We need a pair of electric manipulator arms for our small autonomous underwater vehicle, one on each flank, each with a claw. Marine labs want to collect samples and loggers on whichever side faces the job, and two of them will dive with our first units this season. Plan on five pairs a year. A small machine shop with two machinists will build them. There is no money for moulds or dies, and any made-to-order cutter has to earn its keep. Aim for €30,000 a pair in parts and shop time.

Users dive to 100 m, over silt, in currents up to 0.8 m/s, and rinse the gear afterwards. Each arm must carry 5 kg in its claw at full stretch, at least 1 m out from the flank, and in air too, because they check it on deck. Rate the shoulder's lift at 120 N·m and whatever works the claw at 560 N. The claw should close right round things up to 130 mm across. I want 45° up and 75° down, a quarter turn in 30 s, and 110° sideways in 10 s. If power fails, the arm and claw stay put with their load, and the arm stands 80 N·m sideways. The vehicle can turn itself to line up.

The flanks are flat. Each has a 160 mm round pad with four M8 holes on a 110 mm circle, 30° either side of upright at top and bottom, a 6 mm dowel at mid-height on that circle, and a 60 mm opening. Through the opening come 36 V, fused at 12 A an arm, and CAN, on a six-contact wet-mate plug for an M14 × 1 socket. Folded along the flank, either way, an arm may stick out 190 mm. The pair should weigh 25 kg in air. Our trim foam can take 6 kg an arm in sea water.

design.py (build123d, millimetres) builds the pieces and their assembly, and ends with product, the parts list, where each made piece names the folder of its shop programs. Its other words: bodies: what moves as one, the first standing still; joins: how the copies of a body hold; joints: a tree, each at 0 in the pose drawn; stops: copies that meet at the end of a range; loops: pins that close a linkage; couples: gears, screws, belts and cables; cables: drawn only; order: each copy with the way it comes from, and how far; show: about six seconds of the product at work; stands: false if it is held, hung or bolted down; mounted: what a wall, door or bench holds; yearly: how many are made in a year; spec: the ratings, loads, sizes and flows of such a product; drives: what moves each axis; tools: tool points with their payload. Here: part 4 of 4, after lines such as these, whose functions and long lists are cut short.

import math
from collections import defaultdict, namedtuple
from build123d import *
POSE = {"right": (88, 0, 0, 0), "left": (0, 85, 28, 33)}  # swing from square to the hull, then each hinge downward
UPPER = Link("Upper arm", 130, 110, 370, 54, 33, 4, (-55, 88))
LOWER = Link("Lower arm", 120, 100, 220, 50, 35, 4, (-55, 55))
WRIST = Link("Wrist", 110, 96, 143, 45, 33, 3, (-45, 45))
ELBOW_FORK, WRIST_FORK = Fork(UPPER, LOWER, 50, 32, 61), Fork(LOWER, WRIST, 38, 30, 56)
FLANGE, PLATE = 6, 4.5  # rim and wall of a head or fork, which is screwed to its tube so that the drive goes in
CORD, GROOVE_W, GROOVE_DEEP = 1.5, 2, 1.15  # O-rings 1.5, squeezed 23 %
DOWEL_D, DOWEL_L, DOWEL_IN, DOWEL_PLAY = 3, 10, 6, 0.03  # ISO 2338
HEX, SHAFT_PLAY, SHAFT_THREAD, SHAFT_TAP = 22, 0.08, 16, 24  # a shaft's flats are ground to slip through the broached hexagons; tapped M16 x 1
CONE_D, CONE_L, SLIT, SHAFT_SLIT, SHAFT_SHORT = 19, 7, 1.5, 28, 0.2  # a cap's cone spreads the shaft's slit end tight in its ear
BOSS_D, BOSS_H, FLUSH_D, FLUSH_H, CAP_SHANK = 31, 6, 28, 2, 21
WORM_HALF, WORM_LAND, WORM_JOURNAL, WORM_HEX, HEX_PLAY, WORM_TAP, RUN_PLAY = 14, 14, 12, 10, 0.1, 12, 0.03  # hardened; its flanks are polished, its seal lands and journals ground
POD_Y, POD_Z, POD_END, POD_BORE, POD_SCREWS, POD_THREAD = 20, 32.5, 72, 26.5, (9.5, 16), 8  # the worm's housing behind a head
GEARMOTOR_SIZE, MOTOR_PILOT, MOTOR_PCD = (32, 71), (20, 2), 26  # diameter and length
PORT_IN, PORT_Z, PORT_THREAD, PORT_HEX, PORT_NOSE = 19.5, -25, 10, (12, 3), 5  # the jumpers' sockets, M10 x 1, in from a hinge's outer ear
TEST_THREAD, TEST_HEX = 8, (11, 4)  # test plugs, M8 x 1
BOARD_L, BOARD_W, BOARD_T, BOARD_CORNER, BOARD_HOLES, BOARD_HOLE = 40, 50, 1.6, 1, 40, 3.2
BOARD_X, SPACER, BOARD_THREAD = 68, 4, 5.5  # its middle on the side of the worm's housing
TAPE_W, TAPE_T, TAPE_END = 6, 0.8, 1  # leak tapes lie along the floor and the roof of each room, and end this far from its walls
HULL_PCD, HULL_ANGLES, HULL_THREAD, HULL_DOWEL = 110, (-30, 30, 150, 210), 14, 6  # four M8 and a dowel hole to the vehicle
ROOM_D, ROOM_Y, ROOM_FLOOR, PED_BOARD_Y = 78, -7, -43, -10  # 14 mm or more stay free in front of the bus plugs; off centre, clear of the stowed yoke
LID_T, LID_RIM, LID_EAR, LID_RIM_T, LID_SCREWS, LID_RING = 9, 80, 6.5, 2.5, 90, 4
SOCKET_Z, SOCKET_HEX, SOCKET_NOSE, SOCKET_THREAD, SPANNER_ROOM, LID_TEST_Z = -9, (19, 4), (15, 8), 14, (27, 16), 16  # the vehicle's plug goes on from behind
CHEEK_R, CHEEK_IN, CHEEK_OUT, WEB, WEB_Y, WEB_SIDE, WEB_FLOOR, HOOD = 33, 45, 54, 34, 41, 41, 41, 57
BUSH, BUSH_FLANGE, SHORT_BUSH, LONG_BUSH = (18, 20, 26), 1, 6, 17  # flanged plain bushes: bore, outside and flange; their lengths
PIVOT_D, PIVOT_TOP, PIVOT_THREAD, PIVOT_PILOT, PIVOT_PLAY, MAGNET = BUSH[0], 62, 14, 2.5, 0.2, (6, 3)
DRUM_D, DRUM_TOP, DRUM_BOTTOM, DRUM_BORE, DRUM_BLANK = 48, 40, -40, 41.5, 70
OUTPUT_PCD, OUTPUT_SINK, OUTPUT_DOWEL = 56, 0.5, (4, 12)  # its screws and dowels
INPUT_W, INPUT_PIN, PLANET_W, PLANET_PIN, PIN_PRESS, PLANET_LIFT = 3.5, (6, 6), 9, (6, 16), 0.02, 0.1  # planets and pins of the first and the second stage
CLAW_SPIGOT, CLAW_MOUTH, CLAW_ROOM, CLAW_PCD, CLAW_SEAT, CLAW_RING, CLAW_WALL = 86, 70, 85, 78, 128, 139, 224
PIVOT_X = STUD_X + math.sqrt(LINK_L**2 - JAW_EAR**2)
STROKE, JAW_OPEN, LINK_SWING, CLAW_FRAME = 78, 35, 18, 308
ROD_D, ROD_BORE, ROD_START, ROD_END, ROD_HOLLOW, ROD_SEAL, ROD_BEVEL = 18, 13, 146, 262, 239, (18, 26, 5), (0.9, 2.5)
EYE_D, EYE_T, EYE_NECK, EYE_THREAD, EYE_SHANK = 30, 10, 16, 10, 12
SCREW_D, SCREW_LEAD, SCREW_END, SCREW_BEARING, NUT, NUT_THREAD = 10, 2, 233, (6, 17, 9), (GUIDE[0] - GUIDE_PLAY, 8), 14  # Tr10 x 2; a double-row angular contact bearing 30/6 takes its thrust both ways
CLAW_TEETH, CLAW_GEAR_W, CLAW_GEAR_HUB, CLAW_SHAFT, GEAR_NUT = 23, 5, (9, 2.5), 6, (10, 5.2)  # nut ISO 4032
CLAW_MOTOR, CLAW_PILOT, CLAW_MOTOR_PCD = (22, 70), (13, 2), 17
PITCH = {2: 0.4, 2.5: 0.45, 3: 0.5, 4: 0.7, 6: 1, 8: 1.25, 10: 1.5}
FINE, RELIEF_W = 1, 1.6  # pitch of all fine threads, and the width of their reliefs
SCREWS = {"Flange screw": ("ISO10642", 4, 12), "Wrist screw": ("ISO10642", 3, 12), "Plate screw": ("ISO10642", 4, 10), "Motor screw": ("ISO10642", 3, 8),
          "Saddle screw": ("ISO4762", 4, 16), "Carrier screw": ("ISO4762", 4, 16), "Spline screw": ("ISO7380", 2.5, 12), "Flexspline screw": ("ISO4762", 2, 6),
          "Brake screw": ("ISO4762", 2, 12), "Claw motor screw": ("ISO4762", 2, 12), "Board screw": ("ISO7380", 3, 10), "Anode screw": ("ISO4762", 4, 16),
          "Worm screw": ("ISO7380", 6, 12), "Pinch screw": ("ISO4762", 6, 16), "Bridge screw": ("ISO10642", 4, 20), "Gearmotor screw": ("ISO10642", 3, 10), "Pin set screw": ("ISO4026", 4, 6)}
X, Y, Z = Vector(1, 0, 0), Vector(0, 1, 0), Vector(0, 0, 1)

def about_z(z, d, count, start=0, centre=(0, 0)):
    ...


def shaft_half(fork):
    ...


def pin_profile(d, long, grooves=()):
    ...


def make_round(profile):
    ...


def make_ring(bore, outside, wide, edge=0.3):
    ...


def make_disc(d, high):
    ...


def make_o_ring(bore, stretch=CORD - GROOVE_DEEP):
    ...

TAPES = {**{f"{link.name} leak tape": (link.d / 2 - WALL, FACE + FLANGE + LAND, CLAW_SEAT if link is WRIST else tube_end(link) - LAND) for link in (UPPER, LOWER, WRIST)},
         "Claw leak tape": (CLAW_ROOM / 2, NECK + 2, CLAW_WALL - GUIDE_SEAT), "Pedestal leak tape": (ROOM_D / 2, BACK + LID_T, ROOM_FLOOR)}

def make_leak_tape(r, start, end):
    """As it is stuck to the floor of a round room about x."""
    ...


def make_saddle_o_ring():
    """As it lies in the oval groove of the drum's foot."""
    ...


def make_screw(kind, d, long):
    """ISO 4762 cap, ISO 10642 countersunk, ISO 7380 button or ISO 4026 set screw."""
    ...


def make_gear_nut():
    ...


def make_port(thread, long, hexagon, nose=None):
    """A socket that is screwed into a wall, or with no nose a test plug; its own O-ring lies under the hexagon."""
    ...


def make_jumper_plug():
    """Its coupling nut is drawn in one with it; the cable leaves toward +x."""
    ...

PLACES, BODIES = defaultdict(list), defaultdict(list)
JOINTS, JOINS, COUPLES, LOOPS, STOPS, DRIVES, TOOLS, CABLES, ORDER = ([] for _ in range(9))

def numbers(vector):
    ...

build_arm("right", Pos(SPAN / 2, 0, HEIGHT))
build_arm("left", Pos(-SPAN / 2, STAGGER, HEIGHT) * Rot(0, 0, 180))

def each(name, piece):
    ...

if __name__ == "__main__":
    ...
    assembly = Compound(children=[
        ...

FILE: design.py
        *[place * piece for place, piece in each("Saddle O-ring", make_saddle_o_ring())],  # Saddle O-ring
        *[place * piece for place, piece in each("Lid O-ring", make_o_ring(ROOM_D - 2 * CORD))],  # Lid O-ring
        *[place * piece for place, piece in each("Upper arm O-ring", make_o_ring(UPPER.bore - 2 * CORD))],  # Upper arm O-ring
        *[place * piece for place, piece in each("Lower arm O-ring", make_o_ring(LOWER.bore - 2 * CORD))],  # Lower arm O-ring
        *[place * piece for place, piece in each("Wrist O-ring", make_o_ring(WRIST.bore - 2 * CORD))],  # Wrist O-ring
        *[place * piece for place, piece in each("Claw O-ring", make_o_ring(CLAW_SPIGOT - 2 * CORD))],  # Claw O-ring
        *[place * piece for place, piece in each("Socket", make_port(SOCKET_THREAD, LID_T - SOCKET_HEX[1], SOCKET_HEX, SOCKET_NOSE))],  # Socket
        *[place * piece for place, piece in each("Jumper socket", make_port(PORT_THREAD, PLATE, PORT_HEX, (PORT_THREAD, PORT_NOSE)))],  # Jumper socket
        *[place * piece for place, piece in each("Jumper plug", make_jumper_plug())],  # Jumper plug
        *[place * piece for place, piece in each("Test plug", make_port(TEST_THREAD, PLATE, TEST_HEX))],  # Test plug
        *[place * piece for place, piece in each("Pedestal leak tape", make_leak_tape(*TAPES["Pedestal leak tape"]))],  # Pedestal leak tape
        *[place * piece for place, piece in each("Upper arm leak tape", make_leak_tape(*TAPES["Upper arm leak tape"]))],  # Upper arm leak tape
        *[place * piece for place, piece in each("Lower arm leak tape", make_leak_tape(*TAPES["Lower arm leak tape"]))],  # Lower arm leak tape
        *[place * piece for place, piece in each("Wrist leak tape", make_leak_tape(*TAPES["Wrist leak tape"]))],  # Wrist leak tape
        *[place * piece for place, piece in each("Claw leak tape", make_leak_tape(*TAPES["Claw leak tape"]))],  # Claw leak tape
        *[place * piece for place, piece in each("Board spacer", make_ring(BOARD_HOLE, 6, SPACER))],  # Board spacer
        *[place * piece for place, piece in each("Dowel", make_round(pin_profile(DOWEL_D, DOWEL_L)))],  # Dowel
        *[place * piece for place, piece in each("Output dowel", make_round(pin_profile(*OUTPUT_DOWEL)))],  # Output dowel
        *[place * piece for place, piece in each("Planet pin", make_round(pin_profile(*PLANET_PIN)))],  # Planet pin
        *[place * piece for place, piece in each("Input pin", make_disc(*INPUT_PIN))],  # Input pin
        *[place * piece for place, piece in each("Gear nut", make_gear_nut())],  # Gear nut
        *[place * piece for place, piece in each("Flange screw", make_screw(*SCREWS["Flange screw"]))],  # Flange screw
        *[place * piece for place, piece in each("Wrist screw", make_screw(*SCREWS["Wrist screw"]))],  # Wrist screw
        *[place * piece for place, piece in each("Plate screw", make_screw(*SCREWS["Plate screw"]))],  # Plate screw
        *[place * piece for place, piece in each("Motor screw", make_screw(*SCREWS["Motor screw"]))],  # Motor screw
        *[place * piece for place, piece in each("Saddle screw", make_screw(*SCREWS["Saddle screw"]))],  # Saddle screw
        *[place * piece for place, piece in each("Carrier screw", make_screw(*SCREWS["Carrier screw"]))],  # Carrier screw
        *[place * piece for place, piece in each("Spline screw", make_screw(*SCREWS["Spline screw"]))],  # Spline screw
        *[place * piece for place, piece in each("Flexspline screw", make_screw(*SCREWS["Flexspline screw"]))],  # Flexspline screw
        *[place * piece for place, piece in each("Brake screw", make_screw(*SCREWS["Brake screw"]))],  # Brake screw
        *[place * piece for place, piece in each("Claw motor screw", make_screw(*SCREWS["Claw motor screw"]))],  # Claw motor screw
        *[place * piece for place, piece in each("Board screw", make_screw(*SCREWS["Board screw"]))],  # Board screw
        *[place * piece for place, piece in each("Anode screw", make_screw(*SCREWS["Anode screw"]))],  # Anode screw
        *[place * piece for place, piece in each("Worm screw", make_screw(*SCREWS["Worm screw"]))],  # Worm screw
        *[place * piece for place, piece in each("Pinch screw", make_screw(*SCREWS["Pinch screw"]))],  # Pinch screw
        *[place * piece for place, piece in each("Bridge screw", make_screw(*SCREWS["Bridge screw"]))],  # Bridge screw
        *[place * piece for place, piece in each("Gearmotor screw", make_screw(*SCREWS["Gearmotor screw"]))],  # Gearmotor screw
        *[place * piece for place, piece in each("Pin set screw", make_screw(*SCREWS["Pin set screw"]))],  # Pin set screw
    ])


# ================================================================ product
def thread(male, d, start, end, pitch=FINE):
    """A thread between two points, or two places along z."""
    start, end = (numbers(p) if isinstance(p, (tuple, Vector)) else [0, 0, p] for p in (start, end))
    return {"male": male, "d": d, "pitch": pitch, "from": start, "to": end}


def tapped(points, out, d, depth, pitch=None):
    return [thread(False, d, p, Vector(p) - out * depth, pitch or PITCH[d]) for p in points]


ALUMINIUM, STAINLESS, TITANIUM = "aluminium 6061-T6", "stainless steel 316", "titanium grade 2"
BRONZE, ACETAL, ALLOY_STEEL = "phosphor bronze", "acetal (POM)", "alloy steel 42CrMo4"
CASE_STEEL = "case-hardening steel 16MnCr5"
HARD_STAINLESS = "stainless steel 420"
BLACK, GREY, TEAL, BRIGHT = "#1b1b1c anodised aluminium", "#9b9b9d anodised aluminium", "#5a9690 anodised aluminium", "#b4b6c4 anodised aluminium"
MADE = {  # material and finish: pieces
    (ALUMINIUM, BLACK): ["Pedestal", "Pedestal lid", "Yoke", "Drum base", "Flush cap", "Wrist collar"],
    (ALUMINIUM, BRIGHT): ["Drum"],
    (ALUMINIUM, GREY): ["Upper arm head", "Upper arm tube", "Upper arm fork", "Lower arm head", "Lower arm tube", "Lower arm fork", "Wrist head", "Wrist tube", "Hinge cap",
                        "Worm cartridge", "Nut guide"],
    (ALUMINIUM, TEAL): ["Claw body", "Gland", "Jaw", "Claw link", "Link stud", "Ear pin", "Jaw pivot"],
    (ALUMINIUM, "aluminium"): ["Front shield", "Rear shield", "Motor plate", "Pinion bridge", "Bearing plate", "Claw carrier", "Bearing keeper"],
    (STAINLESS, "stainless steel"): ["Pivot pin", "Clamp disc", "Backing ring", "Rotor shaft", "Push rod", "Rod eye"],
    (HARD_STAINLESS, "stainless steel"): ["Output flange", "Worm"],
    (TITANIUM, "titanium"): ["Long hinge shaft", "Short hinge shaft"],
    (BRONZE, "#2a2623 blackened bronze"): ["Worm sector"],
    (ALLOY_STEEL, "blackened steel"): ["Claw gear", "Ring gear", "Flexspline hub", "Middle carrier", "Thrust collar"],  # from quenched and tempered stock
    (CASE_STEEL, "steel"): ["Spur gear", "Motor pinion", "Sun gear", "Input planet", "Output sun", "Planet gear"],
    (ACETAL, "black plastic"): ["Upper arm drum", "Lower arm drum", "Wrist drum", "Thrust washer"],
    ("PA12", "black plastic"): ["Mesh wiper"],
    ("FR4", "green"): ["Driver board"],
}
THREADS = {
    "Yoke": [thread(False, PIVOT_THREAD, s * CHEEK_IN, s * (CHEEK_OUT - PIVOT_PILOT)) for s in (1, -1)],
    "Pivot pin": [thread(True, PIVOT_THREAD, -PIVOT_PILOT - RELIEF_W, CHEEK_IN - CHEEK_OUT + 0.2)],
    **{f"{size} hinge shaft": [thread(False, SHAFT_THREAD, s * (shaft_half(fork) - CONE_L), s * (shaft_half(fork) - SHAFT_TAP)) for s in (1, -1)] for size, fork in (("Long", ELBOW_FORK), ("Short", WRIST_FORK))},
    **{cap: [thread(True, SHAFT_THREAD, -SHAFT_SHORT - CONE_L - RELIEF_W, -CAP_SHANK)] for cap in ("Hinge cap", "Flush cap")},
    "Push rod": [thread(False, EYE_THREAD, ROD_END - ROD_START, ROD_END - ROD_START - EYE_SHANK - 1, PITCH[EYE_THREAD])],
    "Rod eye": [thread(True, EYE_THREAD, (ROD_END - PIVOT_X - 2.5, 0, 0), (ROD_END - PIVOT_X - EYE_SHANK, 0, 0), PITCH[EYE_THREAD])],
}


def bought(name, material, finish, grams, **words):
    return {"bought": name, "material": material, "finish": finish, "grams": grams, **words}


def o_ring(bore):
    return {"bought": f"ORING {bore:g}x{CORD}", "material": "rubber NBR"}


FRAMELESS = "frameless torque motor 40 x 8, bore 17, 0.1 N m, Hall sensors, 36 V"
STRAIN_WAVE = "strain wave reducer, cup component set 11, 50 to 1, 3.5 N m"
SPRING_BRAKE = "spring-applied brake 31 x 9, 36 V 4 W, 0.12 N m"
NEEDLE_THRUST = "needle thrust bearing AXK 1226 with two AS washers, 12 x 26 x 4, 9 kN, static 30 kN"
GEARMOTOR = "brushless planetary gear motor 32, 36 V 60 W, 48 rpm, 8 N m, 10 peak, with Hall sensors and multi-turn absolute encoder"
CLAW_GEARMOTOR = "brushless planetary gear motor 22, 36 V 35 W, 400 rpm, 0.6 N m, with Hall sensors and encoder"
LEAD_SCREW = "lead screw Tr10 x 2 with bronze nut, ends machined"
BOUGHT = {
    "Swing stator": bought(FRAMELESS, "steel", "copper", 61),
    "Swing rotor": bought(FRAMELESS, "steel", "steel", 22),
    "Circular spline": bought(STRAIN_WAVE, "steel", "steel", 25),
    "Flexspline": bought(STRAIN_WAVE, "steel", "steel", 10),
    "Wave generator": bought(STRAIN_WAVE, "steel", "steel", 15),
    "Swing brake": bought(SPRING_BRAKE, "steel", "zinc steel", 40),
    "Brake hub": bought(SPRING_BRAKE, "steel", "steel", 3),
    "Swing encoder": bought("magnetic encoder module 16 x 3, 3.3 V, 14 bit", "FR4", "green plastic", 1),
    "Output magnet": bought(f"diametrically magnetised disc magnet {MAGNET[0]} x {MAGNET[1]}, N35", "NdFeB", "nickel", 0.64),
    "Worm bearing housing washer": bought(NEEDLE_THRUST, "steel", "steel", 6),
    "Worm bearing shaft washer": bought(NEEDLE_THRUST, "steel", "steel", 3),
    "Worm bush": bought("wrapped composite bush 12 x 14 x 6, PTFE lined", "steel", "steel", 1.7),
    **{f"Rotor bearing {ring} ring": {"bought": "BEARING 685"} for ring in ("outer", "inner")},
    **{f"Screw bearing {ring} ring": bought("double-row angular contact ball bearing 30/6, 6 x 17 x 9, 3.1 kN, static 1.4 kN", "steel", "steel", grams) for ring, grams in (("outer", 7), ("inner", 3))},
    **{f"Hub bearing {ring} ring": bought("thin section ball bearing 6705, 25 x 32 x 4, 1.1 kN", "steel", "steel", grams) for ring, grams in (("outer", 4.5), ("inner", 2.6))},
    **{f"Pinion bearing {ring} ring": bought("thin section ball bearing 6701, 12 x 18 x 4, 0.93 kN, static 0.53 kN", "steel", "steel", grams) for ring, grams in (("outer", 2), ("inner", 1.1))},
    "Gearmotor": bought(GEARMOTOR, "steel", "steel", 305, threads=tapped(about_z(0, MOTOR_PCD, 4, 45), Z, 3, 6)),
    "Gearmotor shaft": bought(GEARMOTOR, "steel", "steel", 7),
    "Claw motor": bought(CLAW_GEARMOTOR, "steel", "black paint", 135, threads=tapped(about_z(0, CLAW_MOTOR_PCD, 3), Z, 2, 5)),
    "Claw motor shaft": bought(CLAW_GEARMOTOR, "steel", "steel", 6),
    "Lead screw": bought(LEAD_SCREW, STAINLESS, "stainless steel", 60, threads=[thread(True, CLAW_SHAFT, -CLAW_GEAR_W - CLAW_GEAR_HUB[1] - GEAR_NUT[1] - 0.3, -CLAW_GEAR_W)]),
    "Lead nut": bought(LEAD_SCREW, BRONZE, "bronze", 21, threads=[thread(True, NUT_THREAD, 0, NUT[1])]),
    **{f"{name} bush": bought(f"flanged plain bush 18 x 20 x {long}, flange 26, plastic", ACETAL, "black plastic", grams) for name, long, grams in (("Short", SHORT_BUSH, 0.8), ("Long", LONG_BUSH, 1.8))},
    "Cable bush": bought("flanged nylon cable bush 11 x 13 x 13, flange 15", "PA6", "white plastic", 0.6),
    "End shim": bought("shim ring 6 x 12 x 0.5, steel, DIN 988", "steel", "steel", 0.3),
    "Planet shim": bought("shim ring 28 x 40 x 1, hardened steel, DIN 988", "steel", "steel", 5),
    "Gear washer": bought("large or penny washer ISO7093 M6, 18 x 1.6, zinc steel", "steel", "zinc steel", 2.8),
    "Anode": bought("zinc ring anode 12 x 10, for an M4 screw", "zinc", "zinc", 7),
    "Grommet": bought("split rubber grommet for a 20 mm hole, 20 x 15, 7 mm panel", "rubber EPDM", "black rubber", 1.5),
    "Output seal": bought("spring-energised PTFE rotary lip seal 35 x 42 x 4, 150 bar", "PTFE", "black plastic", 3),
    "Worm seal": bought("spring-energised PTFE rotary lip seal 14 x 19 x 4, 150 bar", "PTFE", "black plastic", 1),
    "Rod seal": bought("hydraulic rod seal 18 x 26 x 5, polyurethane u-cup, 400 bar", "TPU", "black rubber", 1),
    "Drum O-ring": o_ring(DRUM_BORE - 2 * CORD),
    "Cartridge O-ring": o_ring(POD_BORE - 2 * CORD),
    "Worm O-ring": o_ring(WORM_LAND),
    "Saddle O-ring": bought("O-ring 49 x 1.5, laid in an oval groove", "rubber NBR", "black rubber", 0.4),
    "Lid O-ring": o_ring(ROOM_D - 2 * CORD),
    "Claw O-ring": o_ring(CLAW_SPIGOT - 2 * CORD),
    **{f"{link.name} O-ring": o_ring(link.bore - 2 * CORD) for link in (UPPER, LOWER, WRIST)},
    "Socket": bought("low-profile wet-mateable bulkhead socket, 6 contacts, 10 A, M14 x 1 with O-ring", "rubber CR", "black rubber", 14,
                     threads=[thread(True, SOCKET_THREAD, 0, SOCKET_HEX[1] - LID_T)]),
    "Jumper socket": bought("underwater bulkhead socket, positionable, 6 contacts, 6 A, M10 x 1 with O-ring, with leads", ALUMINIUM, BLACK, 5,
                            threads=[thread(True, PORT_THREAD, 0, -PLATE), thread(True, PORT_THREAD, PORT_HEX[1], PORT_HEX[1] + PORT_NOSE)]),
    "Jumper plug": bought("moulded right-angle plug of an underwater jumper, 6 contacts, 6 A, M10 x 1 coupling nut", "TPU", "black plastic", 4, threads=[thread(False, PORT_THREAD, 0, PORT_NOSE)]),
    "Test plug": bought("vacuum test plug M8 x 1 with O-ring", ALUMINIUM, BLACK, 2, threads=[thread(True, TEST_THREAD, 0, -PLATE)]),
    **{name: bought(f"self-adhesive water sensor tape {TAPE_W} wide, {end - start - 2 * TAPE_END:g} long, two conductors, with lead", "PET", "white plastic", round(0.006 * (end - start), 1))
       for name, (_, start, end) in TAPES.items()},
    "Board spacer": bought("round spacer M3 x 4, bore 3.2, outside 6, nylon", "PA6", "white plastic", 0.1),
    "Dowel": {"bought": f"ISO2338 {DOWEL_D}x{DOWEL_L}", "material": STAINLESS},
    "Output dowel": {"bought": f"ISO2338 {OUTPUT_DOWEL[0]}x{OUTPUT_DOWEL[1]}", "material": STAINLESS},
    "Planet pin": bought("hardened dowel pin 6 m6 x 16, steel, ISO 8734", "hardened steel, 60 HRC", "ground steel", 3.55),
    "Input pin": bought("hardened cylindrical roller 6 x 6, DIN 5402", "hardened steel, 60 HRC", "ground steel", 1.3),
    "Gear nut": {"bought": f"ISO4032 M{CLAW_SHAFT}", "material": STAINLESS},
    # class 10.9 and 12.9 on the strain wave gear, A4-70 elsewhere
    **{name: {"bought": f"{kind} M{d}x{long}", "material": ALLOY_STEEL if name in ("Spline screw", "Flexspline screw") else STAINLESS} for name, (kind, d, long) in SCREWS.items()},
}

product = {
    "name": "Twin underwater manipulator",
    "yearly": 5,
    "pieces": {**{name: {"folder": name.lower().replace(" ", "_"), "material": material, "finish": finish, **({"threads": THREADS[name]} if name in THREADS else {})}
                  for (material, finish), names in MADE.items() for name in names}, **BOUGHT},
    "bodies": {"hull": BODIES["hull"], **BODIES},
    # Glue is retaining compound on seats, epoxy on the magnet and the encoder, the leak tapes' own adhesive, and threadlocker on the pivot pins, push rod, rod eye and gear nut.
    # Screws, set screws and caps take threadlocker too, which seals the wet threads, and aren't listed
    "joins": JOINS,
    "joints": JOINTS,
    "couples": COUPLES,
    "loops": LOOPS,
    "stops": STOPS,
    "drives": DRIVES,
    "tools": TOOLS,
    # Rails: 36 V, fused at 12 A in the vehicle, from its battery through each arm's socket; the vehicle's stop switch cuts it. 3.3 V, 0.2 A, made from it on every board.
    # Bus, 36 V and CAN: socket, swing board, a plug-in jumper over each hinge, shoulder, elbow, wrist and claw boards in a chain; the last one's solder bridge ends it with 120 ohms.
    # Each pole has two contacts in every plug, 12 A or more together. All five motors at once draw 8.3 A rated and 11.1 A peak.
    # Motors, rated and peak: swing 0.9 and 1.7 A, each hinge 2 and 2.5 A, claw 1.2 and 1.7 A: three half bridges of its own board, 5 A each, by the flat motor lead and a 3 A plug.
    # Swing brake, 36 V 0.11 A, on without power: the fourth half bridge of the swing board, by its lead from the motor plug. The worms and the lead screw lock themselves.
    # Hall sensors and encoders, 3.3 V: the sensor plug of the same board, by the flat sensor lead.
    # Leak tapes, 3.3 V: the leak plug of the board in the same room, by their own lead. A wet tape stops that board's bridge, and the vehicle, told over CAN, cuts the rail.
    "cables": CABLES,
    "order": ORDER,
    "show": [
        {"move": {"right swing": -60, "right shoulder": 30, "right claw": STROKE, "left shoulder": -45, "left elbow": -28, "left claw": STROKE}, "seconds": 2},
        {"move": {"right elbow": 35, "right wrist": 25, "left swing": 50, "left wrist": -50}, "seconds": 1.5},
        {"move": {"right claw": 0, "left claw": 0}, "seconds": 1},
        {"move": {f"{side} {joint}": 0 for side in POSE for joint in ("swing", "shoulder", "elbow", "wrist")}, "seconds": 2},
    ],
    "stands": False,
    "mounted": ["Pedestal-1", "Pedestal-2"],
    "spec": {"grams": 2 * 12500, "volts": 36, "ip": 68, "mates": [["Pedestal-1", f"PCD {HULL_PCD}"], ["Pedestal-2", f"PCD {HULL_PCD}"]],
             "loads": [{"on": "Jaw-2", "newtons": 50, "way": [0, 0, -1]}, {"joint": "right shoulder", "newton_metres": 120}, {"joint": "right swing", "newton_metres": 80},
                       {"joint": "right claw", "newtons": 560}]},
}
